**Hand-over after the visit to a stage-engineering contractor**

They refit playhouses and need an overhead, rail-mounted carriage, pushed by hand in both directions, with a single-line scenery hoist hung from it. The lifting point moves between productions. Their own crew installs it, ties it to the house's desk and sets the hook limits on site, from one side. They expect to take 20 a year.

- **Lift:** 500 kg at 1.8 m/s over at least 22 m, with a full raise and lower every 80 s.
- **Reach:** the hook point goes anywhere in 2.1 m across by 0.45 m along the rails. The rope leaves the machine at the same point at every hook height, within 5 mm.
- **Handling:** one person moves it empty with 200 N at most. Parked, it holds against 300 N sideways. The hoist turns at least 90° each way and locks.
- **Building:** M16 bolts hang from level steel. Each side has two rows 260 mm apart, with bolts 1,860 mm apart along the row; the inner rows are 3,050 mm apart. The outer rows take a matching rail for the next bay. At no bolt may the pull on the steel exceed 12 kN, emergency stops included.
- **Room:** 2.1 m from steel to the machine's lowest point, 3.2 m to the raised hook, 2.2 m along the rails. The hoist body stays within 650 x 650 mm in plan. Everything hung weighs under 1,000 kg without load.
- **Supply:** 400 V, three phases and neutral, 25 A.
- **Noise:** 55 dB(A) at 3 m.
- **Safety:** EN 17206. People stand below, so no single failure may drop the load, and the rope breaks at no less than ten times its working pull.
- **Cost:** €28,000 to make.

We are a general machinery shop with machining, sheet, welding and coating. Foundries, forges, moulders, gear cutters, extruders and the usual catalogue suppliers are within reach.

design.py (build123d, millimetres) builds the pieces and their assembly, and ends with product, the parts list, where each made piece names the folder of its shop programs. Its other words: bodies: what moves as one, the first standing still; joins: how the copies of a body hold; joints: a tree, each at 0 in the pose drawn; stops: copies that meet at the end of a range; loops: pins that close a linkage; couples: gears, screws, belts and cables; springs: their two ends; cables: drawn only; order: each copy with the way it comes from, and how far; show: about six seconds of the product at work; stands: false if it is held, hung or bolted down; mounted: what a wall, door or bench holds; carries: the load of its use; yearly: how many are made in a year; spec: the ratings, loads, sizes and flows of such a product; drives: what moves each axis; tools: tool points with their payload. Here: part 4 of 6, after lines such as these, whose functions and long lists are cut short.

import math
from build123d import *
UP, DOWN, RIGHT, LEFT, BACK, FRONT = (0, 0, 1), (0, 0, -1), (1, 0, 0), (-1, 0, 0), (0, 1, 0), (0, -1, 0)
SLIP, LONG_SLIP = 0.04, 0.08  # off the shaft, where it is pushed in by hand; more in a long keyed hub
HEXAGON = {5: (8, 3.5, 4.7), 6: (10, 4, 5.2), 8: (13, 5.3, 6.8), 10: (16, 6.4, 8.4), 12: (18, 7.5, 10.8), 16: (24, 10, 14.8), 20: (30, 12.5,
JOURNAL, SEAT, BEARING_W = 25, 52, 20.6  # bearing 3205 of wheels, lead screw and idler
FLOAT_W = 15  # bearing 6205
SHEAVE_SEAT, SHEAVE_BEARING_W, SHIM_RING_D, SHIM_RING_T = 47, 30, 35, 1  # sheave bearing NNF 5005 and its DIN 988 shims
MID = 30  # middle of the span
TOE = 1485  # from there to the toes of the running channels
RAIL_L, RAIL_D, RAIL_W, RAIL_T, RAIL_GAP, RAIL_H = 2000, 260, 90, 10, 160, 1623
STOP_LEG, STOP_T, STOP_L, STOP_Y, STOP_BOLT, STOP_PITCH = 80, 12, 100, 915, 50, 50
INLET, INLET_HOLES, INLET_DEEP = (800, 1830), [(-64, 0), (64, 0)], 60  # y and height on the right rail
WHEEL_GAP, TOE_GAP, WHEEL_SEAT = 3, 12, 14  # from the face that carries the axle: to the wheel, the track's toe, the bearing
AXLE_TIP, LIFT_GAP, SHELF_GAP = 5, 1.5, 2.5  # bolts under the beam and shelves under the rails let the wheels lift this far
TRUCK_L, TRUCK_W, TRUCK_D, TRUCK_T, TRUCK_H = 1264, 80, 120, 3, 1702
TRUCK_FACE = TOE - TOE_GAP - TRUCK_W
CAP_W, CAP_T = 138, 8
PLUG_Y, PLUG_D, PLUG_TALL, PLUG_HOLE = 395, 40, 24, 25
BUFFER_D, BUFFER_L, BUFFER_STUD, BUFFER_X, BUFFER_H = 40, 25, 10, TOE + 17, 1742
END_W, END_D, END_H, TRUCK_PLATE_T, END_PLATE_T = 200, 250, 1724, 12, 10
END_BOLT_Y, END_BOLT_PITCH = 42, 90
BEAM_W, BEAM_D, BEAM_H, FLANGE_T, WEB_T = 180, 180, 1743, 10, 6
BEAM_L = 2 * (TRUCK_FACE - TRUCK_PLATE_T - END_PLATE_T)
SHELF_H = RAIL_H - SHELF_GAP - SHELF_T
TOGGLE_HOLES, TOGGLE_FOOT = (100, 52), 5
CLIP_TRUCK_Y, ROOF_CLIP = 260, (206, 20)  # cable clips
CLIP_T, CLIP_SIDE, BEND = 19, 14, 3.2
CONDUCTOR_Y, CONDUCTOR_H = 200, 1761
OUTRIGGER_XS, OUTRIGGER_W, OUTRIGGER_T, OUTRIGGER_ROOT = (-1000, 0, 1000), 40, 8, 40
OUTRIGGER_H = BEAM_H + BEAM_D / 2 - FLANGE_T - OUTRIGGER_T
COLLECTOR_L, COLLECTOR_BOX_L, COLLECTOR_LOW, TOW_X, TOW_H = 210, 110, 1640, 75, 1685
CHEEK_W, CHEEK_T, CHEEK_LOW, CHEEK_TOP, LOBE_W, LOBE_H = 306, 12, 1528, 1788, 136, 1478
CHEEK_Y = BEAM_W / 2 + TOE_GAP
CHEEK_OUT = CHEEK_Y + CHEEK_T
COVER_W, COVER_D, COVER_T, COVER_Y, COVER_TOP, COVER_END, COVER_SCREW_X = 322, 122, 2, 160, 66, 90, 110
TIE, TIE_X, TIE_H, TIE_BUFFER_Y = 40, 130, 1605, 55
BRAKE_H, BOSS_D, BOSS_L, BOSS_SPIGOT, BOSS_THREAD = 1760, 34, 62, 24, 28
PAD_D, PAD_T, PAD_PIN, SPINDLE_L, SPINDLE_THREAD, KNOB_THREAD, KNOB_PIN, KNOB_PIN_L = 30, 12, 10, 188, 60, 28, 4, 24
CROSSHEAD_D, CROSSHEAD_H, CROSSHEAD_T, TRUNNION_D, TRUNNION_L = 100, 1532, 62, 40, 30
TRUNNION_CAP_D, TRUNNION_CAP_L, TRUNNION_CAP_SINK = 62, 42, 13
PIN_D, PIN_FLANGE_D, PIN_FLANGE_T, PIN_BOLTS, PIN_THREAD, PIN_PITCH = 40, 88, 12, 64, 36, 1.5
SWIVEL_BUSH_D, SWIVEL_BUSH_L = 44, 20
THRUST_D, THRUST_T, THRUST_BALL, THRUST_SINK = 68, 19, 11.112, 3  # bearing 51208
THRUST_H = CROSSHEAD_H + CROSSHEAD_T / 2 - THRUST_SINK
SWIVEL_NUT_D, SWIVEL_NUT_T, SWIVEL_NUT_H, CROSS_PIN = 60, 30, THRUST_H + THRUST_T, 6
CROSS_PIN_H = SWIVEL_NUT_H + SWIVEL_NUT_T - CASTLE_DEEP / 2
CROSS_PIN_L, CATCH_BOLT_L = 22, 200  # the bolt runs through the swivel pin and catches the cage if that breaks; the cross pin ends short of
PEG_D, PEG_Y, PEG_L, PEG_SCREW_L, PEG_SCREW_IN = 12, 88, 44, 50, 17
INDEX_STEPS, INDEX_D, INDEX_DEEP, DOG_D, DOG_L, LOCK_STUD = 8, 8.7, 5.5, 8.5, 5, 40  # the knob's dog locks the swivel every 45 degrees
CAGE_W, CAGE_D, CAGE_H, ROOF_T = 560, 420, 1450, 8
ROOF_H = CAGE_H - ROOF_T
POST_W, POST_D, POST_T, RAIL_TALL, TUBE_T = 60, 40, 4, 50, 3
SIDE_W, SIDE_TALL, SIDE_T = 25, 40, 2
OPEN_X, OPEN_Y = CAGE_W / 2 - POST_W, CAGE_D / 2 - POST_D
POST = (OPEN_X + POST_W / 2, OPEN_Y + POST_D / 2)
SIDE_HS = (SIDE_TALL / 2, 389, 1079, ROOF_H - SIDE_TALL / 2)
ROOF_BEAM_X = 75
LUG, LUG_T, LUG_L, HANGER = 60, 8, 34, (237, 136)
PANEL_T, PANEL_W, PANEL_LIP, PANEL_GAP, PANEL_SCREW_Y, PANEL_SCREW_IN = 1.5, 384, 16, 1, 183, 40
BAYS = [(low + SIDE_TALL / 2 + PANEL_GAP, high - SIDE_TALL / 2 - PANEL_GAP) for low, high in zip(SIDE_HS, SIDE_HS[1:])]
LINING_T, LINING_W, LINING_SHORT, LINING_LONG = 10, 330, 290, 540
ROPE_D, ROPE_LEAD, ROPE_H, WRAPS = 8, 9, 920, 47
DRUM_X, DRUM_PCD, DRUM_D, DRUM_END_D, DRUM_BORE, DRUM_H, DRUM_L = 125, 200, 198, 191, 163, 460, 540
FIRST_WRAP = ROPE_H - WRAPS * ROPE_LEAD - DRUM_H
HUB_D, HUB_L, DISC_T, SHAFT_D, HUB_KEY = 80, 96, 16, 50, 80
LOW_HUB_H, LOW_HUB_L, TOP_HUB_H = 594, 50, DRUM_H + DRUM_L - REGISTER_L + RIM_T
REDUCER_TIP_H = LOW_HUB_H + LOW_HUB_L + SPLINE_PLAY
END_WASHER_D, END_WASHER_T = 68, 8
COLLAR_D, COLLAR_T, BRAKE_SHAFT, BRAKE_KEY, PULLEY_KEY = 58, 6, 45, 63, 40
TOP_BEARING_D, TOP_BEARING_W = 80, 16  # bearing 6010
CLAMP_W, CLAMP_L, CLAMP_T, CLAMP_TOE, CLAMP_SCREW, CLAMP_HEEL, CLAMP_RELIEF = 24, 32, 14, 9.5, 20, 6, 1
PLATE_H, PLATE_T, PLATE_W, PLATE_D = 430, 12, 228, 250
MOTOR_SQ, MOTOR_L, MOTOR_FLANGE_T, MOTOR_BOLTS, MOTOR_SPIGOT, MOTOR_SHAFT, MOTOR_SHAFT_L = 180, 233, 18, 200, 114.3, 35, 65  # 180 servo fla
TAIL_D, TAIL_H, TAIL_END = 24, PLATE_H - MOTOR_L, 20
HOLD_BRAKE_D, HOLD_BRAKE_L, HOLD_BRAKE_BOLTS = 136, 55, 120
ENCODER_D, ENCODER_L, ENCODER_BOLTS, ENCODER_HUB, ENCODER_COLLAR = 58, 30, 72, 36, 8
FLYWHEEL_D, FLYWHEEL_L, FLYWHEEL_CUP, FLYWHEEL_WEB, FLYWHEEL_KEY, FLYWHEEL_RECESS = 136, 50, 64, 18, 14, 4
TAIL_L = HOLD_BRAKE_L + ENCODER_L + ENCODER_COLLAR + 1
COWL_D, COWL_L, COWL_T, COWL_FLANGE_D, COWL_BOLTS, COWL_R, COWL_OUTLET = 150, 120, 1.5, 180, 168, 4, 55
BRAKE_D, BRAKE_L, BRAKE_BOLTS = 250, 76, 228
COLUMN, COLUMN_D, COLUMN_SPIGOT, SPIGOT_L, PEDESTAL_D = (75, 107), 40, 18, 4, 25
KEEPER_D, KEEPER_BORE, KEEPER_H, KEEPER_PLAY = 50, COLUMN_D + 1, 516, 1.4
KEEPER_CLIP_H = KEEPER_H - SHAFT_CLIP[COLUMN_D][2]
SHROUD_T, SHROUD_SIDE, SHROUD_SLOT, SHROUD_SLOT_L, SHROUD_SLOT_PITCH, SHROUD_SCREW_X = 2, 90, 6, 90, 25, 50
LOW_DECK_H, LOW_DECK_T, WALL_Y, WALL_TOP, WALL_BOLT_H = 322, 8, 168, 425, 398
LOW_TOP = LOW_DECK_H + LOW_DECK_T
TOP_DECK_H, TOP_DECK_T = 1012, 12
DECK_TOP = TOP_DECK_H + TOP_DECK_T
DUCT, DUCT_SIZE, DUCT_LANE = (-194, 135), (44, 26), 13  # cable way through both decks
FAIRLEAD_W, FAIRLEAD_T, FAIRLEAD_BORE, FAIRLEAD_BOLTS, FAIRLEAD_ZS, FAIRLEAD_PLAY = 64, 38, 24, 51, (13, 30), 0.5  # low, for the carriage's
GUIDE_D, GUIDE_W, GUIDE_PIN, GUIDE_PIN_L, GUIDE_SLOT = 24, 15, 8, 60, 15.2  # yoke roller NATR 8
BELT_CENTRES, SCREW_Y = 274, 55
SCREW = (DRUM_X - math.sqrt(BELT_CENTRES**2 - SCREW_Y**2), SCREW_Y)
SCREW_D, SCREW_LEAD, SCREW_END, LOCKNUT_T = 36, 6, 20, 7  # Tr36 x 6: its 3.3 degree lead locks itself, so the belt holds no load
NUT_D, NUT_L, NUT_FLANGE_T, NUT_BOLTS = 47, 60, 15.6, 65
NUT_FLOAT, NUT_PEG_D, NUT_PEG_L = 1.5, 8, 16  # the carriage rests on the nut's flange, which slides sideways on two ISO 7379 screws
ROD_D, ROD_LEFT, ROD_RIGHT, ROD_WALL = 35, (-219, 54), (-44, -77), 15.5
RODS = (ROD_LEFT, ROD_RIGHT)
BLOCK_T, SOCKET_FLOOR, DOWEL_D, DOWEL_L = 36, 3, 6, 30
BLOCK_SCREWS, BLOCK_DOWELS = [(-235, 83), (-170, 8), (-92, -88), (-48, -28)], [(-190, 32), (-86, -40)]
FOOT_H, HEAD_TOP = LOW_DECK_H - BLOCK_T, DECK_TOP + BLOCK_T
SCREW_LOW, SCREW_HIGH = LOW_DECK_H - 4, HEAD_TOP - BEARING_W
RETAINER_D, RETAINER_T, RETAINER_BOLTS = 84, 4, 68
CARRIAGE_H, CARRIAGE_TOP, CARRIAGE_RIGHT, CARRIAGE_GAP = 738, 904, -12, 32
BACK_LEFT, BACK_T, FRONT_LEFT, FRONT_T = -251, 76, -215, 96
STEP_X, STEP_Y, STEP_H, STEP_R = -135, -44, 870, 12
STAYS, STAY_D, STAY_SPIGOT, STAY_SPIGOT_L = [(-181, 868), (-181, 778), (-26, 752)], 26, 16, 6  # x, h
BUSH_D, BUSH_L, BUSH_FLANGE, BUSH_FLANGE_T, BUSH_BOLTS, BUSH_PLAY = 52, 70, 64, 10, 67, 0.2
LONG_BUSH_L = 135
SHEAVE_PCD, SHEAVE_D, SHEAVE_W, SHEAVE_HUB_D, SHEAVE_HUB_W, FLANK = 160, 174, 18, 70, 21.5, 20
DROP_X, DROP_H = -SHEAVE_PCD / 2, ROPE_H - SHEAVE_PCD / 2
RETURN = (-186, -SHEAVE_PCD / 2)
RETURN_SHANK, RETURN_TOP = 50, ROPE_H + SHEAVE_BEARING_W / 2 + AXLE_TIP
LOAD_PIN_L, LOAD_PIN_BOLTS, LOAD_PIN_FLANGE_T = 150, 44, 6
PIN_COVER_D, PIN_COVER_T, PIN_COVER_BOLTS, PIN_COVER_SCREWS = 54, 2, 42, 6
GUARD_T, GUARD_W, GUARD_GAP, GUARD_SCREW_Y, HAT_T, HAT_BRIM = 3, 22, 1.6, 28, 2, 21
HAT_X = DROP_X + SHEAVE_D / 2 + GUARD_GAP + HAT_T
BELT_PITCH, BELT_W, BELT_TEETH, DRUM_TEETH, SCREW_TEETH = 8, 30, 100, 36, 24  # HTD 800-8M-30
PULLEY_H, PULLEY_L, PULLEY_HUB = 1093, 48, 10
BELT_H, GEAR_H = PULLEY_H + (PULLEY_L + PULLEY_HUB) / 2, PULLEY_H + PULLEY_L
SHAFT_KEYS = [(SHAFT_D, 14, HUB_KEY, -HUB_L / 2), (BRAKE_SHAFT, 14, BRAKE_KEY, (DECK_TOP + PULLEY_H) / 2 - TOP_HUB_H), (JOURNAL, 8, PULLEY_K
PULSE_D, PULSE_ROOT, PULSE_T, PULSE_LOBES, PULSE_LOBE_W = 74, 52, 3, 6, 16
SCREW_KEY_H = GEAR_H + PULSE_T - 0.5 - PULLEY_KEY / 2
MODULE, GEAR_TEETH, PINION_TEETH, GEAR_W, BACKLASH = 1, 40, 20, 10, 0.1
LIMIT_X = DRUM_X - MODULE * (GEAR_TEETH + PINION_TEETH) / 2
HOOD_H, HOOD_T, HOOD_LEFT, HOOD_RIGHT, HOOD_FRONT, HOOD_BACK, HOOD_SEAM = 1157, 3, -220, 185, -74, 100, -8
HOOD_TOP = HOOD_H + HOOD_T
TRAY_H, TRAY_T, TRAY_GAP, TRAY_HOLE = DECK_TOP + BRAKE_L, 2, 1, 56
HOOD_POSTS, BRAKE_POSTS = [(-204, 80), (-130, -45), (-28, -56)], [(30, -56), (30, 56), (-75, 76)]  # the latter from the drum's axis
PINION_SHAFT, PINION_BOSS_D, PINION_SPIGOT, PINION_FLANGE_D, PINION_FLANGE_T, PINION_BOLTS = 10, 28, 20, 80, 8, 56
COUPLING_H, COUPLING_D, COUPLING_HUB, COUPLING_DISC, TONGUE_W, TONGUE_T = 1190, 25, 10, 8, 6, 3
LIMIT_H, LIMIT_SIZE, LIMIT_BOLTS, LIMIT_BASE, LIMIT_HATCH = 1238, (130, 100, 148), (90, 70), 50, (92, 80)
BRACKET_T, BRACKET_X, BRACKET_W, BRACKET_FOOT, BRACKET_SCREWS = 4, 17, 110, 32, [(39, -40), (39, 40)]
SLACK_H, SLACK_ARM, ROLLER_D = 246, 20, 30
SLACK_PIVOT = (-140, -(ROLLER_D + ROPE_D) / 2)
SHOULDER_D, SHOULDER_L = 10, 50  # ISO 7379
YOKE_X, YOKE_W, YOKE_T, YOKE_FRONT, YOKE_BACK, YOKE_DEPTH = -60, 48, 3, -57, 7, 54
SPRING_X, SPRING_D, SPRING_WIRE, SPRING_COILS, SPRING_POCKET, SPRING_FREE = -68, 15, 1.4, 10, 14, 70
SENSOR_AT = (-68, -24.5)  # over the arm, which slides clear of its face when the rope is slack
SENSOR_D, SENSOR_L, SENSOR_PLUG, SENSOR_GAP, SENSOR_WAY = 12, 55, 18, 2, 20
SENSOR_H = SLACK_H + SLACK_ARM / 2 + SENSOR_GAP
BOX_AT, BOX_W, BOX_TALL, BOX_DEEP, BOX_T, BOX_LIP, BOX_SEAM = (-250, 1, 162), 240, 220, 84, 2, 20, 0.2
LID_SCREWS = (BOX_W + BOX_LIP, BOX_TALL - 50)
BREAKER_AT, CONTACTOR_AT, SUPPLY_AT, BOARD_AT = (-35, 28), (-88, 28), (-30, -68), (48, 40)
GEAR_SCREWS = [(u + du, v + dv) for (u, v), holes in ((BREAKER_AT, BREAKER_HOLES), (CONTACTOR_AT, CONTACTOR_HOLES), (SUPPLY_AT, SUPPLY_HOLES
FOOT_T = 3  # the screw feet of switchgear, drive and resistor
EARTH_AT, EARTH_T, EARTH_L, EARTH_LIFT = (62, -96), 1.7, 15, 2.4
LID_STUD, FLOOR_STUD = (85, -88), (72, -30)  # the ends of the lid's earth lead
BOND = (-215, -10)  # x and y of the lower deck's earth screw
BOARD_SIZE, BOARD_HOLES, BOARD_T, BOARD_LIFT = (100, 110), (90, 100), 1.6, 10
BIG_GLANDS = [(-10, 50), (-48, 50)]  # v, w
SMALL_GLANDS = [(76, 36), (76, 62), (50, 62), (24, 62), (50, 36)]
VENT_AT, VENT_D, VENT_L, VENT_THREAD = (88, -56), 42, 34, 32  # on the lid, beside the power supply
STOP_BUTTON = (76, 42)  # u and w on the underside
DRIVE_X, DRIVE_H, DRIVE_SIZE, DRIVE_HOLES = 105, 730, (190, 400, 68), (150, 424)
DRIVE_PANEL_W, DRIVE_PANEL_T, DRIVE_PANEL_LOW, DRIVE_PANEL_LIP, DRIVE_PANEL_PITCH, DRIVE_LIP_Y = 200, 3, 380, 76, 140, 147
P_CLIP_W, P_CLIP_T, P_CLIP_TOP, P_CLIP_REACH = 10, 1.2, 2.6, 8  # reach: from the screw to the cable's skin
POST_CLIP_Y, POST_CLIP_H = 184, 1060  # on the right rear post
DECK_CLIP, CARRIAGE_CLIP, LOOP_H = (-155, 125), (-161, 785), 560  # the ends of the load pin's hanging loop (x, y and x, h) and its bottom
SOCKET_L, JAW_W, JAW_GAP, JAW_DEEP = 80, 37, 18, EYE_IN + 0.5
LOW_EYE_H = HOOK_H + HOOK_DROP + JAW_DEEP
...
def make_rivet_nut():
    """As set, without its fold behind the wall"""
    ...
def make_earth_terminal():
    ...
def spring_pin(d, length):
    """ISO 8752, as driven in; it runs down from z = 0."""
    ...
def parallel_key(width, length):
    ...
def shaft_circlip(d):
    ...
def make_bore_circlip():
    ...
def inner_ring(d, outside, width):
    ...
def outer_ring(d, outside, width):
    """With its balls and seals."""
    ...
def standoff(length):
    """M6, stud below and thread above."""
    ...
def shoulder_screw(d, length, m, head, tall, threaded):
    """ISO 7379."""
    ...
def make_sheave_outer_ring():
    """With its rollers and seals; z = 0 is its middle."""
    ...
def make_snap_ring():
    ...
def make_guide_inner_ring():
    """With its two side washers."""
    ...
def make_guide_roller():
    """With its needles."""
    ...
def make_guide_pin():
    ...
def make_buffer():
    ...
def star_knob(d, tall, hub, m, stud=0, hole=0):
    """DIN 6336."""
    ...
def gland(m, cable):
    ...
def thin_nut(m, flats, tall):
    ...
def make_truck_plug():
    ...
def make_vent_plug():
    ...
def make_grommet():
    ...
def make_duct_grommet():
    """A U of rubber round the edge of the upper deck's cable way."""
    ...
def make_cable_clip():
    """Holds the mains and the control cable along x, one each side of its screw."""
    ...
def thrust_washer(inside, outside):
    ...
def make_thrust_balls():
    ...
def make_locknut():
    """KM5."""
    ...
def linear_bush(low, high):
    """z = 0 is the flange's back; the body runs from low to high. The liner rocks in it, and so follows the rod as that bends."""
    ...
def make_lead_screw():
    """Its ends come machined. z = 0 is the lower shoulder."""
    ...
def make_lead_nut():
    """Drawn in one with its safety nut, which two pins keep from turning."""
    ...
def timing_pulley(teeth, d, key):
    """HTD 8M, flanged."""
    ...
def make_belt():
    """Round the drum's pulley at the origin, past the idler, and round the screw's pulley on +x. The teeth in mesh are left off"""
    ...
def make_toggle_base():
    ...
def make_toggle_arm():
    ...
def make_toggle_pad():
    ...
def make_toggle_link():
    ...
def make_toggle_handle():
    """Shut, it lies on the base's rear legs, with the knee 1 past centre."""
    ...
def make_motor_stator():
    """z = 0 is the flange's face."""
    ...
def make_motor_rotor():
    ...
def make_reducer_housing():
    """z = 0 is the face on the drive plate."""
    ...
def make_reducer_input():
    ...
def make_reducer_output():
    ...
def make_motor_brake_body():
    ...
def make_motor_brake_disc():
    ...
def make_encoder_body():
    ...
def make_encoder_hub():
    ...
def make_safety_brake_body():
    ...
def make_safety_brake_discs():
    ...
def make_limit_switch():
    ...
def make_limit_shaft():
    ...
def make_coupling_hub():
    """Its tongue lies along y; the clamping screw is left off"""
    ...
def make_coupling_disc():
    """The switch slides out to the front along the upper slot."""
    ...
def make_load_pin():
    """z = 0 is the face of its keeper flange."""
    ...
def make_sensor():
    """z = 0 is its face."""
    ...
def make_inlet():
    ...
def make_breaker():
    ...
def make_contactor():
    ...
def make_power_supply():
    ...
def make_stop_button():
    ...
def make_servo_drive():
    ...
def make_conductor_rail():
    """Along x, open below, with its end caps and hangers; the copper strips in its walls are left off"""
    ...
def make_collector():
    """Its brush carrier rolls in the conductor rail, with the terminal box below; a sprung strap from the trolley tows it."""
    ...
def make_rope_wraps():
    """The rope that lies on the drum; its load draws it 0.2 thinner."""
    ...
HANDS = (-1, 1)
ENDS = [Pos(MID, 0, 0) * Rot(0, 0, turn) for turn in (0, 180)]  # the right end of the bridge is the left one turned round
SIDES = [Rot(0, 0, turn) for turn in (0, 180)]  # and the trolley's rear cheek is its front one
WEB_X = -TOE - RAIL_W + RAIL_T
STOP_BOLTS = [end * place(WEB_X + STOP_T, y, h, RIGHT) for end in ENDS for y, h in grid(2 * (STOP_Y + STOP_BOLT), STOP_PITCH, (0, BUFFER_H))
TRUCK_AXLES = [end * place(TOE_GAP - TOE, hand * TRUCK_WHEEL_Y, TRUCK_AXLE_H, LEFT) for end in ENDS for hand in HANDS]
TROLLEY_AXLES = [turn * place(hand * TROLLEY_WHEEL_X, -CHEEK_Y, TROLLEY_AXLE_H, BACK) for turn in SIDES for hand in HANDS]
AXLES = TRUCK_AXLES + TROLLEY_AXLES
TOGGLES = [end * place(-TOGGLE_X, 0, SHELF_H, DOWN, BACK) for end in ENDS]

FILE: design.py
SHEAVES = [place(*RETURN, ROPE_H), place(DROP_X, 0, DROP_H, FRONT)]
BEARINGS = [*[axle * Pos(0, 0, WHEEL_SEAT) for axle in AXLES], place(*IDLER, BELT_H - BEARING_W / 2), place(*SCREW, SCREW_HIGH)]
CLIPS = [ENDS[1] * place(-TRUCK_FACE - TRUCK_W / 2, -CLIP_TRUCK_Y, TRUCK_H + TRUCK_D / 2, UP, BACK), place(*ROOF_CLIP, CAGE_H, UP, FRONT)]
BUSHES = [place(*ROD_LEFT, CARRIAGE_H - BUSH_FLANGE_T), place(*ROD_LEFT, CARRIAGE_TOP + BUSH_FLANGE_T, DOWN),
          place(*ROD_RIGHT, CARRIAGE_H - BUSH_FLANGE_T), place(*ROD_RIGHT, STEP_H)]
BUSH_FACES = [*[bush * Rot(180, 0, 0) for bush in BUSHES[:3]], BUSHES[3] * Pos(0, 0, BUSH_FLANGE_T)]
BOX = place(*BOX_AT, RIGHT)
BUTTON = BOX * Location(side((STOP_BUTTON[0], -BOX_TALL / 2, STOP_BUTTON[1]), FRONT))
DRIVE_FACE = CAGE_D / 2 - DRIVE_PANEL_T
SMALL_CLIPS = [place(CARRIAGE_CLIP[0], CARRIAGE_GAP / 2 + BACK_T, CARRIAGE_CLIP[1], BACK, LEFT), place(*DECK_CLIP, TOP_DECK_H, DOWN, BACK),
               place(OPEN_X, POST_CLIP_Y, POST_CLIP_H, LEFT, FRONT)]
GUIDES = [place(0, 0, LOW_TOP) * axis.location for axis in GUIDE_AXES]
SENSORS = [place(*SENSOR_AT, SENSOR_H), place(SCREW[0], SCREW_Y + PULSE_D / 2 + SENSOR_GAP, GEAR_H + PULSE_T / 2, BACK)]
SENSOR_NUTS = [place(*SENSOR_AT, FOOT_H - YOKE_T, DOWN), place(*SENSOR_AT, FOOT_H),
               *[place(SCREW[0], y, GEAR_H + PULSE_T / 2, out) for y, out in ((HOOD_BACK - HOOD_T, FRONT), (HOOD_BACK, BACK))]]
CLEVISES = [place(0, -JAW_W / 2, h, FRONT, DOWN) for h in (LOW_EYE_H, TOP_EYE_H)]
LEAD_LUGS = [BOX * Location(side((*FLOOR_STUD, BOX_T), UP, FRONT)), BOX * Location(side((*LID_STUD, BOX_DEEP), DOWN, LEFT))]
EARTH_LUGS = [BOX * Pos(*EARTH_AT, BOX_T), BOX * Location(side((*EARTH_AT, 0), DOWN, BACK)), place(*BOND, LOW_TOP, UP, LEFT)]


def drum_at(h):
    """On the drum's axis, turned with the drum."""
    return place(*DRUM, h) * Rot(0, 0, LEAVE)


def box_wall(v, w):
    return BOX * Location(side((BOX_W / 2, v, w), RIGHT))


def panel_place(hand, h, inset=0):
    return place(hand * (CAGE_W / 2 + PANEL_T - inset), 0, h, (-hand, 0, 0), (0, -hand, 0))


def under_cable(screw, d):
    """A P-clip's place, from that of its screw."""
    return screw * Pos(-P_CLIP_REACH - d / 2, 0, 0)


def copies(piece, places):
    return [at * piece for at in places]


if __name__ == "__main__":
    assembly = Compound(children=[
        # Runway
        *copies(make_running_channel(), [end * place(-TOE - RAIL_W, 0, RAIL_H + RAIL_D / 2, BACK, UP) for end in ENDS]),  # Running channel
        *copies(make_outer_channel(), [end * place(-TOE - RAIL_W - RAIL_GAP, 0, RAIL_H + RAIL_D / 2, FRONT, UP) for end in ENDS]),  # Outer channel
        *copies(make_rail_stop(), [end * place(WEB_X, hand * STOP_Y, BUFFER_H, (0, 0, hand)) for end in ENDS for hand in HANDS]),  # Rail stop
        *copies(hex_bolt(12, 40), STOP_BOLTS),  # Stop bolt
        *copies(lock_nut(12), [bolt * Pos(0, 0, -STOP_T - RAIL_T) * Rot(180, 0, 0) for bolt in STOP_BOLTS]),  # Stop nut
        place(MID - WEB_X, *INLET, LEFT) * make_inlet(),  # Inlet-1
        *copies(cap_screw(6, 16), [place(MID - WEB_X - 6, INLET[0] + y, INLET[1], LEFT) for y, _ in INLET_HOLES]),  # Inlet screw
        # Bridge
        *copies(make_beam_flange(), [place(MID, 0, BEAM_H + hand * (BEAM_D - FLANGE_T) / 2, RIGHT) for hand in HANDS]),  # Beam flange
        place(MID, 0, BEAM_H, RIGHT) * make_beam_web(),  # Beam web-1
        *copies(make_outrigger(), [place(MID + x, CONDUCTOR_Y, OUTRIGGER_H + OUTRIGGER_T / 2, BACK) for x in OUTRIGGER_XS]),  # Outrigger
        place(MID, CONDUCTOR_Y, CONDUCTOR_H) * make_conductor_rail(),  # Conductor rail-1
        *copies(hex_bolt(8, 16), [place(MID + x, CONDUCTOR_Y, OUTRIGGER_H + OUTRIGGER_T) for x in OUTRIGGER_XS]),  # Conductor bolt
        *copies(make_beam_end_plate(), [end * place(-BEAM_L / 2 - END_PLATE_T, 0, END_H, RIGHT) for end in ENDS]),  # Beam end plate
        *copies(make_truck_plate(), [end * place(-TRUCK_FACE, 0, END_H, RIGHT) for end in ENDS]),  # Truck plate
        *copies(hex_bolt(12, 25), [end * place(-BEAM_L / 2, y, h, RIGHT) for end in ENDS for y, h in grid(2 * END_BOLT_Y, END_BOLT_PITCH, (0, BEAM_H))]),  # Truck bolt
        *copies(make_truck_tube(), [end * place(-TRUCK_FACE - TRUCK_W / 2, 0, TRUCK_H, FRONT) for end in ENDS]),  # Truck tube
        *copies(make_truck_cap(), [end * place(-TRUCK_FACE, hand * (TRUCK_L + CAP_T) / 2 - CAP_T / 2, TRUCK_H, BACK, LEFT) for end in ENDS for hand in HANDS]),  # Truck cap
        *copies(make_truck_plug(), [end * place(-TRUCK_FACE - TRUCK_W / 2, -PLUG_Y, TRUCK_H + TRUCK_D / 2) for end in ENDS]),  # Truck plug
        *copies(make_truck_axle(), TRUCK_AXLES),  # Truck axle
        *copies(make_buffer(), [end * place(-BUFFER_X, hand * (TRUCK_L / 2 + CAP_T), BUFFER_H, (0, hand, 0)) for end in ENDS for hand in HANDS]),  # Buffer
        *copies(make_clamp_shelf(), [end * place(-TRUCK_FACE, 0, SHELF_H, UP, LEFT) for end in ENDS]),  # Clamp shelf
        *copies(make_toggle_base(), TOGGLES),  # Toggle base
        *copies(make_toggle_arm(), TOGGLES),  # Toggle arm
        *copies(make_toggle_pad(), TOGGLES),  # Toggle pad
        *copies(make_toggle_link(), TOGGLES),  # Toggle link
        *copies(make_toggle_handle(), TOGGLES),  # Toggle handle
        *copies(cap_screw(8, 16), [toggle * Pos(x, y, TOGGLE_FOOT) for toggle in TOGGLES for x, y in grid(*TOGGLE_HOLES)]),  # Toggle screw
        *copies(make_cable_clip(), CLIPS),  # Cable clip
        CLIPS[0] * make_rivet_nut(),  # Rivet nut-1
        CLIPS[0] * Pos(0, 0, CLIP_T) * cap_screw(6, 35),  # Truck clip screw-1
        *copies(cap_screw(6, 25), [clip * Pos(0, 0, CLIP_T) for clip in CLIPS[1:]]),  # Clip screw
        # Wheels, and the bearing that they share with idler and lead screw
        *copies(make_track_wheel(), [axle * Pos(0, 0, WHEEL_GAP) for axle in AXLES]),  # Track wheel
        *copies(inner_ring(JOURNAL, SEAT, BEARING_W), BEARINGS),  # Bearing inner ring
        *copies(outer_ring(JOURNAL, SEAT, BEARING_W), BEARINGS),  # Bearing outer ring
        *copies(make_bore_circlip(), [at * Pos(0, 0, BEARING_W) for at in BEARINGS[:9]]),  # Bore circlip
        *copies(shaft_circlip(JOURNAL), [at * Pos(0, 0, BEARING_W) for at in BEARINGS[:9]]),  # Shaft circlip
        # Trolley
        *copies(make_trolley_cheek(), [turn * place(0, -CHEEK_Y, CROSSHEAD_H, FRONT) for turn in SIDES]),  # Trolley cheek
        *copies(make_brake_boss(), [turn * place(0, -CHEEK_Y, BRAKE_H, BACK) for turn in SIDES]),  # Brake boss
        *copies(make_trolley_axle(), TROLLEY_AXLES),  # Trolley axle
        *copies(tube(37, 21, 3), [axle * Pos(0, 0, -CHEEK_T - 3) for axle in TROLLEY_AXLES]),  # Axle washer
        *copies(lock_nut(20), [axle * Pos(0, 0, -CHEEK_T - 3) * Rot(180, 0, 0) for axle in TROLLEY_AXLES]),  # Axle nut
        place(0, -COVER_Y, CHEEK_TOP + COVER_T, BACK, LEFT) * make_front_cover(),  # Front cover-1
        place(0, COVER_Y, CHEEK_TOP + COVER_T, FRONT) * make_rear_cover(),  # Rear cover-1
        *copies(clinch_nut(6), [place(hand * TOW_X, COVER_Y - COVER_T, TOW_H, FRONT) for hand in HANDS]),  # Cover nut
        place(0, CONDUCTOR_Y, CONDUCTOR_H) * make_collector(),  # Collector-1
        *copies(cap_screw(6, 10), [place(hand * TOW_X, COVER_Y + FOOT_T, TOW_H, BACK) for hand in HANDS]),  # Tow screw
        *copies(button_screw(5, 12), [turn * place(hand * COVER_SCREW_X, -CHEEK_Y - CHEEK_T / 2, CHEEK_TOP + COVER_T) for turn in SIDES for hand in HANDS]),  # Cover screw
        *copies(make_tie_bar(), [turn * place(TIE_X, 0, TIE_H, FRONT) for turn in SIDES]),  # Tie bar
        *copies(sunk_screw(12, 35), [turn * place(hand * TIE_X, -CHEEK_OUT, TIE_H, FRONT) for turn in SIDES for hand in HANDS]),  # Tie screw
        *copies(hex_bolt(12, 35), [turn * place(TIE_X, 0, BEAM_H - BEAM_D / 2 - LIFT_GAP - HEXAGON[12][1]) for turn in SIDES]),  # Anti-lift bolt
        *copies(thin_nut(12, HEXAGON[12][0], HEXAGON[12][2]), [turn * place(TIE_X, 0, TIE_H + TIE / 2) for turn in SIDES]),  # Jam nut
        *copies(make_buffer(), [turn * place(TIE_X + TIE / 2, hand * TIE_BUFFER_Y, TIE_H, RIGHT) for turn in SIDES for hand in HANDS]),  # Buffer

        place(0, -WEB_T / 2, BRAKE_H, FRONT) * make_brake_pad(),  # Brake pad-1
        place(0, -WEB_T / 2 - PAD_T, BRAKE_H, FRONT) * make_brake_spindle(),  # Brake spindle-1
        place(0, -WEB_T / 2 - PAD_T - SPINDLE_L + KNOB_THREAD, BRAKE_H, FRONT) * star_knob(80, 52, 25, 16, hole=KNOB_THREAD),  # Brake knob-1
        place(KNOB_PIN_L / 2, -WEB_T / 2 - PAD_T - SPINDLE_L + KNOB_THREAD / 2, BRAKE_H, RIGHT) * spring_pin(KNOB_PIN, KNOB_PIN_L),  # Knob pin-1
        place(0, CHEEK_Y - BOSS_L, BRAKE_H, FRONT) * make_brake_anvil(),  # Brake anvil-1
        place(0, CHEEK_Y - BOSS_L, BRAKE_H, FRONT) * thin_nut(16, HEXAGON[16][0], 8),  # Anvil nut-1
        place(0, 0, CROSSHEAD_H, FRONT) * make_crosshead(),  # Crosshead-1
        *copies(make_trunnion_cap(), [turn * place(0, -CHEEK_OUT, CROSSHEAD_H, FRONT) for turn in SIDES]),  # Trunnion cap
        *copies(cap_screw(12, 35), [turn * place(0, TRUNNION_CAP_SINK - TRUNNION_CAP_L - CHEEK_OUT, CROSSHEAD_H, FRONT) for turn in SIDES]),  # Trunnion screw
        # Swivel
        *copies(tube(SWIVEL_BUSH_D, PIN_D + 0.04, SWIVEL_BUSH_L), [place(0, 0, CROSSHEAD_H - CROSSHEAD_T / 2), place(0, 0, THRUST_H - 1 - SWIVEL_BUSH_L)]),  # Swivel bush
        place(0, 0, THRUST_H) * thrust_washer(PIN_D + 2, THRUST_D),  # Thrust bearing lower ring-1
        place(0, 0, THRUST_H + THRUST_T / 2) * make_thrust_balls(),  # Thrust bearing balls-1
        place(0, 0, SWIVEL_NUT_H, DOWN) * thrust_washer(PIN_D, THRUST_D - 0.2),  # Thrust bearing upper ring-1
        place(0, 0, ROOF_H) * make_swivel_pin(),  # Swivel pin-1
        *copies(cap_screw(8, 35), [place(x, y, ROOF_H - PIN_FLANGE_T, DOWN) for x, y in bolt_circle(PIN_BOLTS, 4)]),  # Pin screw
        place(0, 0, SWIVEL_NUT_H) * make_swivel_nut(),  # Swivel nut-1
        place(0, -SWIVEL_NUT_D / 2, CROSS_PIN_H, FRONT) * spring_pin(CROSS_PIN, CROSS_PIN_L),  # Cross pin-1
        place(0, 0, SWIVEL_NUT_H + SWIVEL_NUT_T + 3) * hex_bolt(12, CATCH_BOLT_L),  # Catch bolt-1
        place(0, 0, ROOF_H - PIN_FLANGE_T, DOWN) * lock_nut(12),  # Catch nut-1
        place(PIN_D / 2 - SLIP / 2 + LOCK_STUD, 0, CROSSHEAD_H, RIGHT) * star_knob(50, 32, 18, 12, stud=LOCK_STUD),  # Swivel knob-1
        place(0, PEG_Y, ROOF_H) * make_stop_peg(),  # Stop peg-1
        place(0, -PEG_Y, CROSSHEAD_H - CROSSHEAD_T / 2 + PEG_SCREW_IN - PEG_SCREW_L, DOWN) * set_screw(PEG_D, PEG_SCREW_L),  # Peg screw-1
        place(0, -PEG_Y, CROSSHEAD_H - CROSSHEAD_T / 2, DOWN) * thin_nut(PEG_D, HEXAGON[PEG_D][0], HEXAGON[PEG_D][2]),  # Peg nut-1
        # Cage
        place(-POST[0], -POST[1], 0) * make_front_left_post(),  # Front left post-1
        place(POST[0], -POST[1], 0) * make_front_right_post(),  # Front right post-1
        place(-POST[0], POST[1], 0) * make_rear_left_post(),  # Rear left post-1
        place(*POST, 0) * make_rear_right_post(),  # Rear right post-1
        *copies(make_post_sleeve(), [place(hand * HANGER[0], OPEN_Y, WALL_BOLT_H, BACK) for hand in HANDS]),  # Post sleeve
        *copies(make_cross_rail(), [place(0, hand * POST[1], h, RIGHT) for hand in HANDS for h in (RAIL_TALL / 2, ROOF_H - RAIL_TALL / 2)]),  # Cross rail
        *copies(make_side_rail(), [place(hand * (CAGE_W - SIDE_W) / 2, 0, h, FRONT) for hand in HANDS for h in SIDE_HS]),  # Side rail
        *copies(make_roof_beam(), [place(hand * ROOF_BEAM_X, 0, ROOF_H - RAIL_TALL / 2, FRONT) for hand in HANDS]),  # Roof beam
        *copies(make_deck_lug(), [place(i * HANGER[0], j * OPEN_Y, DECK_TOP + LUG_T, (j, 0, 0), (0, -j, 0)) for i in HANDS for j in HANDS]),  # Deck lug
        place(0, 0, ROOF_H) * make_roof(),  # Roof-1
        place(0, 0, CAGE_H) * make_neck(),  # Neck-1
        *copies(make_bottom_panel(), [panel_place(hand, sum(BAYS[0]) / 2) for hand in HANDS]),  # Bottom panel
        *copies(make_middle_panel(), [panel_place(hand, sum(BAYS[1]) / 2) for hand in HANDS]),  # Middle panel
        *copies(make_top_panel(), [panel_place(hand, sum(BAYS[2]) / 2) for hand in HANDS]),  # Top panel
        *copies(make_short_lining(), [panel_place(hand, sum(bay) / 2, PANEL_T) for bay in BAYS[::2] for hand in HANDS]),  # Short lining
        panel_place(1, BAYS[1][0] + 8 + LINING_LONG / 2, PANEL_T) * make_long_lining(),  # Long lining-1
        *copies(button_screw(4, 6), [place(i * (CAGE_W / 2 + PANEL_T), j * PANEL_SCREW_Y, h, (i, 0, 0)) for i in HANDS for j in HANDS for bay in BAYS for h in panel_screw_heights(bay)]),  # Panel screw
        # Winch frame
        place(0, 0, TOP_DECK_H) * make_upper_deck(),  # Upper deck-1
        *copies(hex_bolt(12, 40), [place(x, y, DECK_TOP + LUG_T) for x, y in HANGERS]),  # Hanger bolt
        *copies(lock_nut(12), [place(x, y, TOP_DECK_H, DOWN) for x, y in HANGERS]),  # Hanger nut
        place(0, 0, LOW_DECK_H) * make_lower_deck(),  # Lower deck-1
        *copies(make_wall_shim(), [place(hand * HANGER[0], WALL_Y, WALL_BOLT_H, BACK) for hand in HANDS]),  # Wall shim
        *copies(hex_bolt(10, 65), [place(hand * HANGER[0], CAGE_D / 2, WALL_BOLT_H, BACK) for hand in HANDS]),  # Wall bolt
        *copies(lock_nut(10), [place(hand * HANGER[0], WALL_Y - LOW_DECK_T, WALL_BOLT_H, FRONT) for hand in HANDS]),  # Wall nut
        place(*DRUM, PLATE_H) * make_drive_plate(),  # Drive plate-1
        *copies(make_pedestal_spacer(), [place(x, y, LOW_TOP) for x, y in COLUMNS]),  # Pedestal spacer
        *copies(cap_screw(12, 140), [place(x, y, LOW_DECK_H, DOWN) for x, y in COLUMNS]),  # Pedestal screw
        place(*COLUMNS[3], PLATE_H + PLATE_T) * lock_nut(12),  # Pedestal nut-1
        *copies(make_column(), [place(x, y, PLATE_H + PLATE_T) for x, y in COLUMNS[:3]]),  # Column
        *copies(sunk_screw(12, 35), [place(x, y, DECK_TOP) for x, y in COLUMNS[:3]]),  # Column screw
        *copies(shaft_circlip(COLUMN_D), [place(x, y, KEEPER_CLIP_H, UP, LEFT if y > 0 else RIGHT) for x, y in COLUMNS[:3]]),  # Keeper circlip
        *copies(make_keeper_roller(), [place(x, y, KEEPER_H) for x, y in COLUMNS[:3]]),  # Keeper roller
        place(DRUM_X, -PLATE_D / 2 - SHROUD_T, PLATE_H + PLATE_T, BACK, LEFT) * make_shroud(),  # Shroud-1
        *copies(button_screw(5, 12), [place(DRUM_X + x, -PLATE_D / 2 - SHROUD_T, PLATE_H + PLATE_T / 2, FRONT) for x in (-SHROUD_SCREW_X, 0, SHROUD_SCREW_X)]),  # Shroud screw
        place(0, 0, LOW_TOP) * make_fairlead(),  # Fairlead-1
        *copies(cap_screw(6, 45), [place(x, y, LOW_TOP + FAIRLEAD_T) for x, y in grid(FAIRLEAD_BOLTS, FAIRLEAD_BOLTS)]),  # Fairlead screw
        *copies(make_guide_pin(), [guide * Pos(0, 0, -GUIDE_PIN_L / 2) for guide in GUIDES]),  # Guide pin
        *copies(make_guide_inner_ring(), GUIDES),  # Guide inner ring
        *copies(make_guide_roller(), GUIDES),  # Guide roller
        place(*DUCT, TOP_DECK_H) * make_duct_grommet(),  # Duct grommet-1
        # Gearmotor
        place(*DRUM, PLATE_H) * make_motor_stator(),  # Motor stator-1
        place(*DRUM, PLATE_H) * make_motor_rotor(),  # Motor rotor-1
        place(*DRUM, PLATE_H) * key_place(MOTOR_SHAFT, 10, MOTOR_SHAFT_L - 28) * parallel_key(10, 50),  # Motor key-1
        *copies(cap_screw(12, 45), [place(x, y, PLATE_H - MOTOR_FLANGE_T, DOWN) for x, y in bolt_circle(MOTOR_BOLTS, 4, centre=DRUM)]),  # Motor screw
        place(*DRUM, PLATE_H + PLATE_T) * make_reducer_housing(),  # Reducer housing-1
        place(*DRUM, PLATE_H + PLATE_T) * make_reducer_input(),  # Reducer input-1
        drum_at(PLATE_H + PLATE_T) * make_reducer_output(),  # Reducer output-1
        place(*DRUM, TAIL_H) * key_place(TAIL_D, 8, -16) * parallel_key(8, 25),  # Tail key-1
        place(*DRUM, TAIL_H, DOWN) * make_motor_brake_body(),  # Motor brake body-1
        place(*DRUM, TAIL_H, DOWN) * make_motor_brake_disc(),  # Motor brake disc-1
        *copies(cap_screw(6, 70), [place(x, y, TAIL_H - HOLD_BRAKE_L, DOWN) for x, y in bolt_circle(HOLD_BRAKE_BOLTS, 3, 30, DRUM)]),  # Motor brake screw
        place(*DRUM, TAIL_H - HOLD_BRAKE_L, DOWN) * make_encoder_body(),  # Encoder body-1
        place(*DRUM, TAIL_H - HOLD_BRAKE_L, DOWN) * make_encoder_hub(),  # Encoder hub-1
        place(DRUM_X + ENCODER_HUB / 2, 0, TAIL_H - HOLD_BRAKE_L - ENCODER_L - ENCODER_COLLAR / 2, RIGHT) * set_screw(4, 6),  # Set screw-1
        *copies(cap_screw(4, 8), [place(x, y, TAIL_H - HOLD_BRAKE_L - 2, DOWN) for x, y in bolt_circle(ENCODER_BOLTS, 2, 0, DRUM)]),  # Encoder screw
        place(*DRUM, TAIL_H - TAIL_L, DOWN) * make_flywheel(),  # Flywheel-1
        place(*DRUM, TAIL_H - TAIL_L) * key_place(TAIL_END, 6, -FLYWHEEL_WEB / 2) * parallel_key(6, FLYWHEEL_KEY),  # Flywheel key-1
        place(*DRUM, TAIL_H - TAIL_L - FLYWHEEL_WEB, DOWN) * shaft_circlip(TAIL_END),  # Flywheel circlip-1
        place(*DRUM, TAIL_H - COWL_L) * make_motor_cowl(),  # Motor cowl-1
        *copies(button_screw(5, 12), [place(x, y, TAIL_H - COWL_T, DOWN) for x, y in bolt_circle(COWL_BOLTS, 4, 0, DRUM)]),  # Cowl screw
        place(DRUM_X, COWL_D / 2, TAIL_H - COWL_OUTLET, BACK) * make_grommet(),  # Grommet-1
        # Drum
        drum_at(DRUM_H) * make_drum_tube(),  # Drum tube-1
        drum_at(LOW_HUB_H) * make_lower_hub(),  # Lower hub-1
        drum_at(TOP_HUB_H) * make_upper_hub(),  # Upper hub-1
        *copies(button_screw(10, 25), [drum_at(DRUM_H) * seat.location for seat in RIM_SEATS]),  # Rim screw
        drum_at(TOP_HUB_H) * make_drum_shaft(),  # Drum shaft-1
        drum_at(TOP_HUB_H) * key_place(SHAFT_D, 14, SHAFT_KEYS[0][3]) * parallel_key(14, HUB_KEY),  # Hub key-1
        drum_at(TOP_HUB_H) * key_place(BRAKE_SHAFT, 14, SHAFT_KEYS[1][3]) * parallel_key(14, BRAKE_KEY),  # Brake key-1
        drum_at(TOP_HUB_H) * key_place(JOURNAL, 8, SHAFT_KEYS[2][3]) * parallel_key(8, PULLEY_KEY),  # Pulley key-1
        *copies(make_end_washer(), [drum_at(REDUCER_TIP_H), drum_at(TOP_HUB_H - HUB_L - END_WASHER_T)]),  # End washer
        *copies(hex_bolt(16, 35), [place(*DRUM, REDUCER_TIP_H + END_WASHER_T), place(*DRUM, TOP_HUB_H - HUB_L - END_WASHER_T, DOWN)]),  # End bolt
        drum_at(DRUM_H + FIRST_WRAP) * make_rope_wraps(),  # Rope wraps-1
        *copies(make_rope_clamp(), [drum_at(DRUM_H) * seat.location for seat in CLAMP_SEATS]),  # Rope clamp
        *copies(sunk_screw(8, 25), [drum_at(DRUM_H) * seat.location * Pos(0, 0, CLAMP_T) for seat in CLAMP_SEATS]),  # Clamp screw
        place(*DRUM, TOP_HUB_H + COLLAR_T) * inner_ring(SHAFT_D, TOP_BEARING_D, TOP_BEARING_W),  # Drum bearing inner ring-1
        place(*DRUM, TOP_HUB_H + COLLAR_T) * outer_ring(SHAFT_D, TOP_BEARING_D, TOP_BEARING_W),  # Drum bearing outer ring-1
        place(*DRUM, TOP_HUB_H + COLLAR_T + TOP_BEARING_W) * shaft_circlip(SHAFT_D),  # Drum circlip-1
        place(*DRUM, TOP_DECK_H) * make_bearing_housing(),  # Bearing housing-1
        *copies(sunk_screw(8, 25), [place(x, y, DECK_TOP) for x, y in HOUSING_SCREWS]),  # Housing screw
        place(*DRUM, DECK_TOP) * make_safety_brake_body(),  # Safety brake body-1
        drum_at(DECK_TOP) * make_safety_brake_discs(),  # Safety brake discs-1
        *copies(cap_screw(10, 70), [place(x, y, DECK_TOP + BRAKE_L - 16) for x, y in bolt_circle(BRAKE_BOLTS, 6, 30, DRUM)]),  # Safety brake screw
        # Level wind
        place(0, 0, DECK_TOP) * make_head_block(),  # Head block-1
        *copies(cap_screw(8, 45), [place(x, y, HEAD_TOP) for x, y in BLOCK_SCREWS]),  # Head screw
        *copies(spring_pin(DOWEL_D, DOWEL_L), [place(x, y, h, UP, BACK) for h in (TOP_DECK_H + DOWEL_L, LOW_TOP) for x, y in BLOCK_DOWELS]),  # Block dowel
        place(0, 0, FOOT_H) * make_foot_block(),  # Foot block-1
        *copies(cap_screw(8, 25), [place(x, y, LOW_TOP) for x, y in BLOCK_SCREWS]),  # Foot screw
        *copies(make_guide_rod(), [place(x, y, FOOT_H + SOCKET_FLOOR) for x, y in RODS]),  # Guide rod
        *copies(hex_bolt(10, 20), [place(x, y - ROD_D / 2 - 20, h + BLOCK_T / 2, FRONT) for h in (FOOT_H, DECK_TOP) for x, y in RODS]),  # Pinch bolt
        place(*SCREW, SCREW_LOW) * make_lead_screw(),  # Lead screw-1
        place(*SCREW, CARRIAGE_H) * make_lead_nut(),  # Lead nut-1
        *copies(shoulder_screw(NUT_PEG_D, NUT_PEG_L, 6, 13, 5.5, 11), [place(x, y, CARRIAGE_H - NUT_PEG_L, DOWN) for x, y in bolt_circle(NUT_BOLTS, 2, 0, SCREW)]),  # Flange screw
        place(*SCREW, SCREW_LOW - FLOAT_W) * inner_ring(JOURNAL, SEAT, FLOAT_W),  # Floating bearing inner ring-1
        place(*SCREW, SCREW_LOW - FLOAT_W) * outer_ring(JOURNAL, SEAT, FLOAT_W),  # Floating bearing outer ring-1
        *copies(shaft_circlip(JOURNAL), [SHEAVES[0] * Pos(0, 0, SHEAVE_BEARING_W / 2), place(*SCREW, SCREW_LOW - FLOAT_W, DOWN), place(*DRUM, GEAR_H + GEAR_W)]),  # Shaft circlip
        place(*SCREW, HEAD_TOP) * make_bearing_retainer(),  # Bearing retainer-1
        *copies(cap_screw(5, 16), [place(x, y, HEAD_TOP + RETAINER_T) for x, y in bolt_circle(RETAINER_BOLTS, 3, 30, SCREW)]),  # Retainer screw
        place(*SCREW, HEAD_TOP) * make_locknut(),  # Locknut-1
        place(0, 0, CARRIAGE_H) * make_carriage_back(),  # Carriage back-1
        place(0, 0, CARRIAGE_H) * make_carriage_front(),  # Carriage front-1
        *copies(make_carriage_stay(), [place(x, 0, h, FRONT) for x, h in STAYS]),  # Carriage stay
        *copies(cap_screw(10, 130), [place(x, CARRIAGE_GAP / 2 + BACK_T, h, BACK) for x, h in STAYS]),  # Stay screw
        *copies(linear_bush(0, BUSH_L), BUSHES[:3]),  # Linear bush
        BUSHES[3] * linear_bush((BUSH_FLANGE_T - LONG_BUSH_L) / 2, (BUSH_FLANGE_T + LONG_BUSH_L) / 2),  # Long linear bush-1
        *copies(cap_screw(6, 20), [face * Pos(x, y, 0) for face in BUSH_FACES for x, y in bolt_circle(BUSH_BOLTS, 4)]),  # Bush screw
        *copies(make_sheave(), SHEAVES),  # Sheave
        *copies(inner_ring(JOURNAL, SHEAVE_SEAT, SHEAVE_BEARING_W), [mid * Pos(0, 0, -SHEAVE_BEARING_W / 2) for mid in SHEAVES]),  # Sheave inner ring
        *copies(make_sheave_outer_ring(), SHEAVES),  # Sheave outer ring
        *copies(make_snap_ring(), [mid * Rot(turn, 0, 0) * Pos(0, 0, SHEAVE_HUB_W / 2) for mid in SHEAVES for turn in (0, 180)]),  # Snap ring
        *copies(tube(SHIM_RING_D, JOURNAL, SHIM_RING_T), [place(*RETURN, CARRIAGE_TOP), *[place(DROP_X, hand * SHEAVE_BEARING_W / 2, DROP_H, (0, hand, 0)) for hand in HANDS]]),  # Sheave shim
        place(DROP_X, -CARRIAGE_GAP / 2 - FRONT_T, DROP_H, FRONT) * make_pin_cover(),  # Pin cover-1
        *copies(button_screw(4, 8), [place(DROP_X + x, -CARRIAGE_GAP / 2 - FRONT_T - PIN_COVER_T, DROP_H + z, FRONT) for x, z in PIN_COVER_HOLES]),  # Pin cover screw
        place(DROP_X, CARRIAGE_GAP / 2 + BACK_T, DROP_H, BACK) * make_load_pin(),  # Load pin-1
        *copies(cap_screw(6, 16), [place(DROP_X, CARRIAGE_GAP / 2 + BACK_T + LOAD_PIN_FLANGE_T, DROP_H + hand * LOAD_PIN_BOLTS / 2, BACK) for hand in HANDS]),  # Load pin screw
        place(*RETURN, CARRIAGE_TOP) * make_return_axle(),  # Return axle-1
        place(*RETURN, RETURN_TOP) * make_return_guard(),  # Return guard-1
        place(*RETURN, RETURN_TOP + GUARD_T) * hex_bolt(8, 16),  # Guard bolt-1
        place(HAT_X, 0, DROP_H, LEFT) * make_drop_guard(),  # Drop guard-1
        *copies(button_screw(5, 12), [place(CARRIAGE_RIGHT + HAT_T, hand * GUARD_SCREW_Y, DROP_H, RIGHT) for hand in HANDS]),  # Guard screw
        # Belt, limit switch and hood
        drum_at(PULLEY_H) * timing_pulley(DRUM_TEETH, JOURNAL, 8),  # Drum pulley-1
        place(*SCREW, PULLEY_H) * timing_pulley(SCREW_TEETH, SCREW_END, 6),  # Screw pulley-1
        place(*SCREW, SCREW_KEY_H) * key_place(SCREW_END, 6, 0) * parallel_key(6, PULLEY_KEY),  # Screw key-1
        place(*SCREW, GEAR_H) * make_pulse_wheel(),  # Pulse wheel-1
        place(*SCREW, GEAR_H + PULSE_T) * shaft_circlip(SCREW_END),  # Pulley circlip-1
        place(*DRUM, BELT_H) * Rot(0, 0, BELT_ANGLE) * make_belt(),  # Belt-1
        place(*IDLER, HEAD_TOP, UP, BACK) * make_idler_post(),  # Idler post-1
        place(*IDLER, BELT_H) * make_idler_roller(),  # Idler roller-1
        place(*IDLER_SCREW, BELT_H + BEARING_W / 2 + AXLE_TIP) * cap_screw(8, 100),  # Idler screw-1
        drum_at(GEAR_H) * make_limit_gear(),  # Limit gear-1
        place(LIMIT_X, 0, GEAR_H) * Rot(0, 0, 180 / PINION_TEETH - LEAVE * GEAR_TEETH / PINION_TEETH) * make_limit_pinion(),  # Limit pinion-1
        place(LIMIT_X, 0, HOOD_TOP) * make_pinion_housing(),  # Pinion housing-1
        *copies(cap_screw(6, 16), [place(x, y, HOOD_TOP + PINION_FLANGE_T + 1.6) for x, y in PINION_SCREWS]),  # Pinion screw
        *copies(tube(12, 6.4, 1.6), [place(x, y, HOOD_TOP + PINION_FLANGE_T) for x, y in PINION_SCREWS]),  # Pinion washer
        *copies(make_coupling_hub(), [place(LIMIT_X, 0, COUPLING_H, UP, BACK), place(LIMIT_X, 0, COUPLING_H + 2 * COUPLING_HUB + COUPLING_DISC, DOWN)]),  # Coupling hub
        place(LIMIT_X, 0, COUPLING_H + COUPLING_HUB) * make_coupling_disc(),  # Coupling disc-1
        place(0, 0, HOOD_H) * make_hood(),  # Hood-1
        place(0, 0, HOOD_H) * make_gear_hood(),  # Gear hood-1
        *copies(clinch_nut(6), [place(x, y, HOOD_H, DOWN) for x, y in BRACKET_SCREWS + PINION_SCREWS]),  # Hood nut
        *copies(standoff(TRAY_H - HEAD_TOP), [place(x, y, HEAD_TOP) for x, y in HOOD_POSTS]),  # Short standoff
        place(0, 0, TRAY_H) * make_belt_tray(),  # Belt tray-1
        *copies(standoff(HOOD_H - TRAY_H - TRAY_T), [place(x, y, TRAY_H + TRAY_T) for x, y in HOOD_SCREWS]),  # Hood standoff
        *copies(button_screw(6, 12), [place(x, y, HOOD_TOP) for x, y in HOOD_SCREWS]),  # Hood screw
        place(LIMIT_X, 0, LIMIT_H - BRACKET_T) * make_limit_bracket(),  # Limit bracket-1
        *copies(hex_bolt(6, 12), [place(x, y, HOOD_TOP + BRACKET_T) for x, y in BRACKET_SCREWS]),  # Bracket screw
        place(LIMIT_X, 0, LIMIT_H) * make_limit_switch(),  # Limit switch-1
        place(LIMIT_X, 0, LIMIT_H) * make_limit_shaft(),  # Limit shaft-1
        *copies(cap_screw(5, 16), [place(x, y, LIMIT_H - BRACKET_T, DOWN) for x, y in grid(*LIMIT_BOLTS, (LIMIT_X, 0))]),  # Limit screw
        # Slack-rope detector
        place(*SLACK_PIVOT, SLACK_H, RIGHT) * make_slack_arm(),  # Slack arm-1
        place(*SLACK_PIVOT, FOOT_H - 0.2, DOWN) * make_pivot_sleeve(),  # Pivot sleeve-1
        place(0.3 - SHOULDER_L / 2, SLACK_PIVOT[1], SLACK_H, RIGHT) * make_slack_roller(),  # Slack roller-1
        *copies(shoulder_screw(SHOULDER_D, SHOULDER_L, 8, 16, 7, 13), [place(*SLACK_PIVOT, FOOT_H - SHOULDER_L, DOWN), place(SHOULDER_L / 2, SLACK_PIVOT[1], SLACK_H, RIGHT)]),  # Shoulder screw
        place(YOKE_X, 0, FOOT_H - YOKE_T) * make_slack_yoke(),  # Slack yoke-1
        *copies(button_screw(5, 12), [place(x, y, FOOT_H - YOKE_T, DOWN) for x, y in YOKE_SCREWS]),  # Yoke screw
        place(SPRING_X, YOKE_FRONT - YOKE_T, SLACK_H, BACK) * clinch_stud(12),  # Spring stud-1
        place(SPRING_X, YOKE_FRONT, SLACK_H, BACK) * make_slack_spring(),  # Slack spring-1
        SENSORS[0] * make_sensor(),  # Slack sensor-1
        SENSORS[1] * make_sensor(),  # Screw sensor-1
        *copies(thin_nut(SENSOR_D, 15, 2.5), SENSOR_NUTS),  # Sensor nut
        # Electrics
        BOX * make_control_box(),  # Control box-1
        BOX * Pos(0, 0, BOX_DEEP) * make_box_lid(),  # Box lid-1
        BOX * Pos(*VENT_AT, BOX_DEEP + BOX_T) * make_vent_plug(),  # Vent plug-1
        BOX * Pos(*VENT_AT, BOX_DEEP - 4) * thin_nut(VENT_THREAD, 36, 4),  # Vent nut-1

        *copies(clinch_nut(4), [BOX * Location(side((u, v, w), DOWN)) for spots, w in ((grid(*LID_SCREWS), BOX_DEEP - BOX_T), (GEAR_SCREWS, 0)) for u, v in spots]),  # Box clinch nut
        *copies(button_screw(4, 6), [BOX * Pos(u, v, BOX_DEEP + BOX_T) for u, v in grid(*LID_SCREWS)]),  # Lid screw
        *copies(standoff(LOW_DECK_H - BOX_AT[2] - BOX_TALL / 2), [place(x, y, BOX_AT[2] + BOX_TALL / 2) for x, y in BOX_POSTS]),  # Long standoff
        *copies(thin_nut(6, HEXAGON[6][0], HEXAGON[6][2]), [place(x, y, BOX_AT[2] + BOX_TALL / 2 - BOX_T, DOWN) for x, y in BOX_POSTS]),  # Box nut
        *copies(hex_bolt(6, 20), [place(x, y, LOW_TOP) for x, y in BOX_POSTS]),  # Box screw
        BOX * Pos(*BREAKER_AT, BOX_T) * make_breaker(),  # Breaker-1
        BOX * Pos(*CONTACTOR_AT, BOX_T) * make_contactor(),  # Contactor-1
        BOX * Pos(*SUPPLY_AT, BOX_T) * make_power_supply(),  # Power supply-1
        *copies(cap_screw(4, 8), [BOX * Pos(u, v, BOX_T + FOOT_T) for u, v in GEAR_SCREWS]),  # Switchgear screw
        *copies(make_earth_terminal(), EARTH_LUGS + LEAD_LUGS),  # Earth terminal
        *copies(clinch_stud(12), [lug * Pos(0, 0, -BOX_T) for lug in LEAD_LUGS]),  # Earth stud
        *copies(button_screw(5, 12), [lug * Pos(0, 0, EARTH_T) for lug in EARTH_LUGS[1:]]),  # Earth screw
        *copies(lock_nut(5), [lug * Pos(0, 0, EARTH_T) for lug in EARTH_LUGS[:1] + LEAD_LUGS]),  # Earth nut
        BOX * Pos(*BOARD_AT, BOARD_LIFT) * make_interface_board(),  # Interface board-1
        *copies(tube(4.2, 3, BOARD_LIFT), [BOX * Pos(u, v, 0) for u, v in grid(*BOARD_HOLES, BOARD_AT)]),  # Board standoff
        *copies(cap_screw(3, 8), [BOX * Pos(u, v, BOARD_LIFT + BOARD_T) for u, v in grid(*BOARD_HOLES, BOARD_AT)]),  # Board screw
        *copies(gland(25, 14.2), [box_wall(*at) for at in BIG_GLANDS]),  # Large gland
        *copies(gland(16, 6.2), [box_wall(*at) for at in SMALL_GLANDS]),  # Small gland
        *copies(thin_nut(25, 30, 3.5), [box_wall(*at) * Pos(0, 0, -BOX_T - 3.5) for at in BIG_GLANDS]),  # Large gland nut
        *copies(thin_nut(16, 19, 2.8), [box_wall(*at) * Pos(0, 0, -BOX_T - 2.8) for at in SMALL_GLANDS]),  # Small gland nut
        BUTTON * make_stop_button(),  # Stop button-1
        BUTTON * Pos(0, 0, -BOX_T - 6) * tube(29, 22, 6),  # Button nut-1
        place(DRIVE_X, CAGE_D / 2, DECK_TOP + DRIVE_PANEL_T, FRONT) * make_drive_panel(),  # Drive panel-1
        place(DRIVE_X, DRIVE_FACE, DRIVE_H, FRONT) * make_servo_drive(),  # Servo drive-1
        *copies(clinch_nut(6), [place(x, CAGE_D / 2, h, BACK) for x, h in grid(*DRIVE_HOLES, (DRIVE_X, DRIVE_H))]),  # Drive nut
        *copies(cap_screw(6, 10), [place(x, DRIVE_FACE - FOOT_T, h, FRONT) for x, h in grid(*DRIVE_HOLES, (DRIVE_X, DRIVE_H))]),  # Drive screw
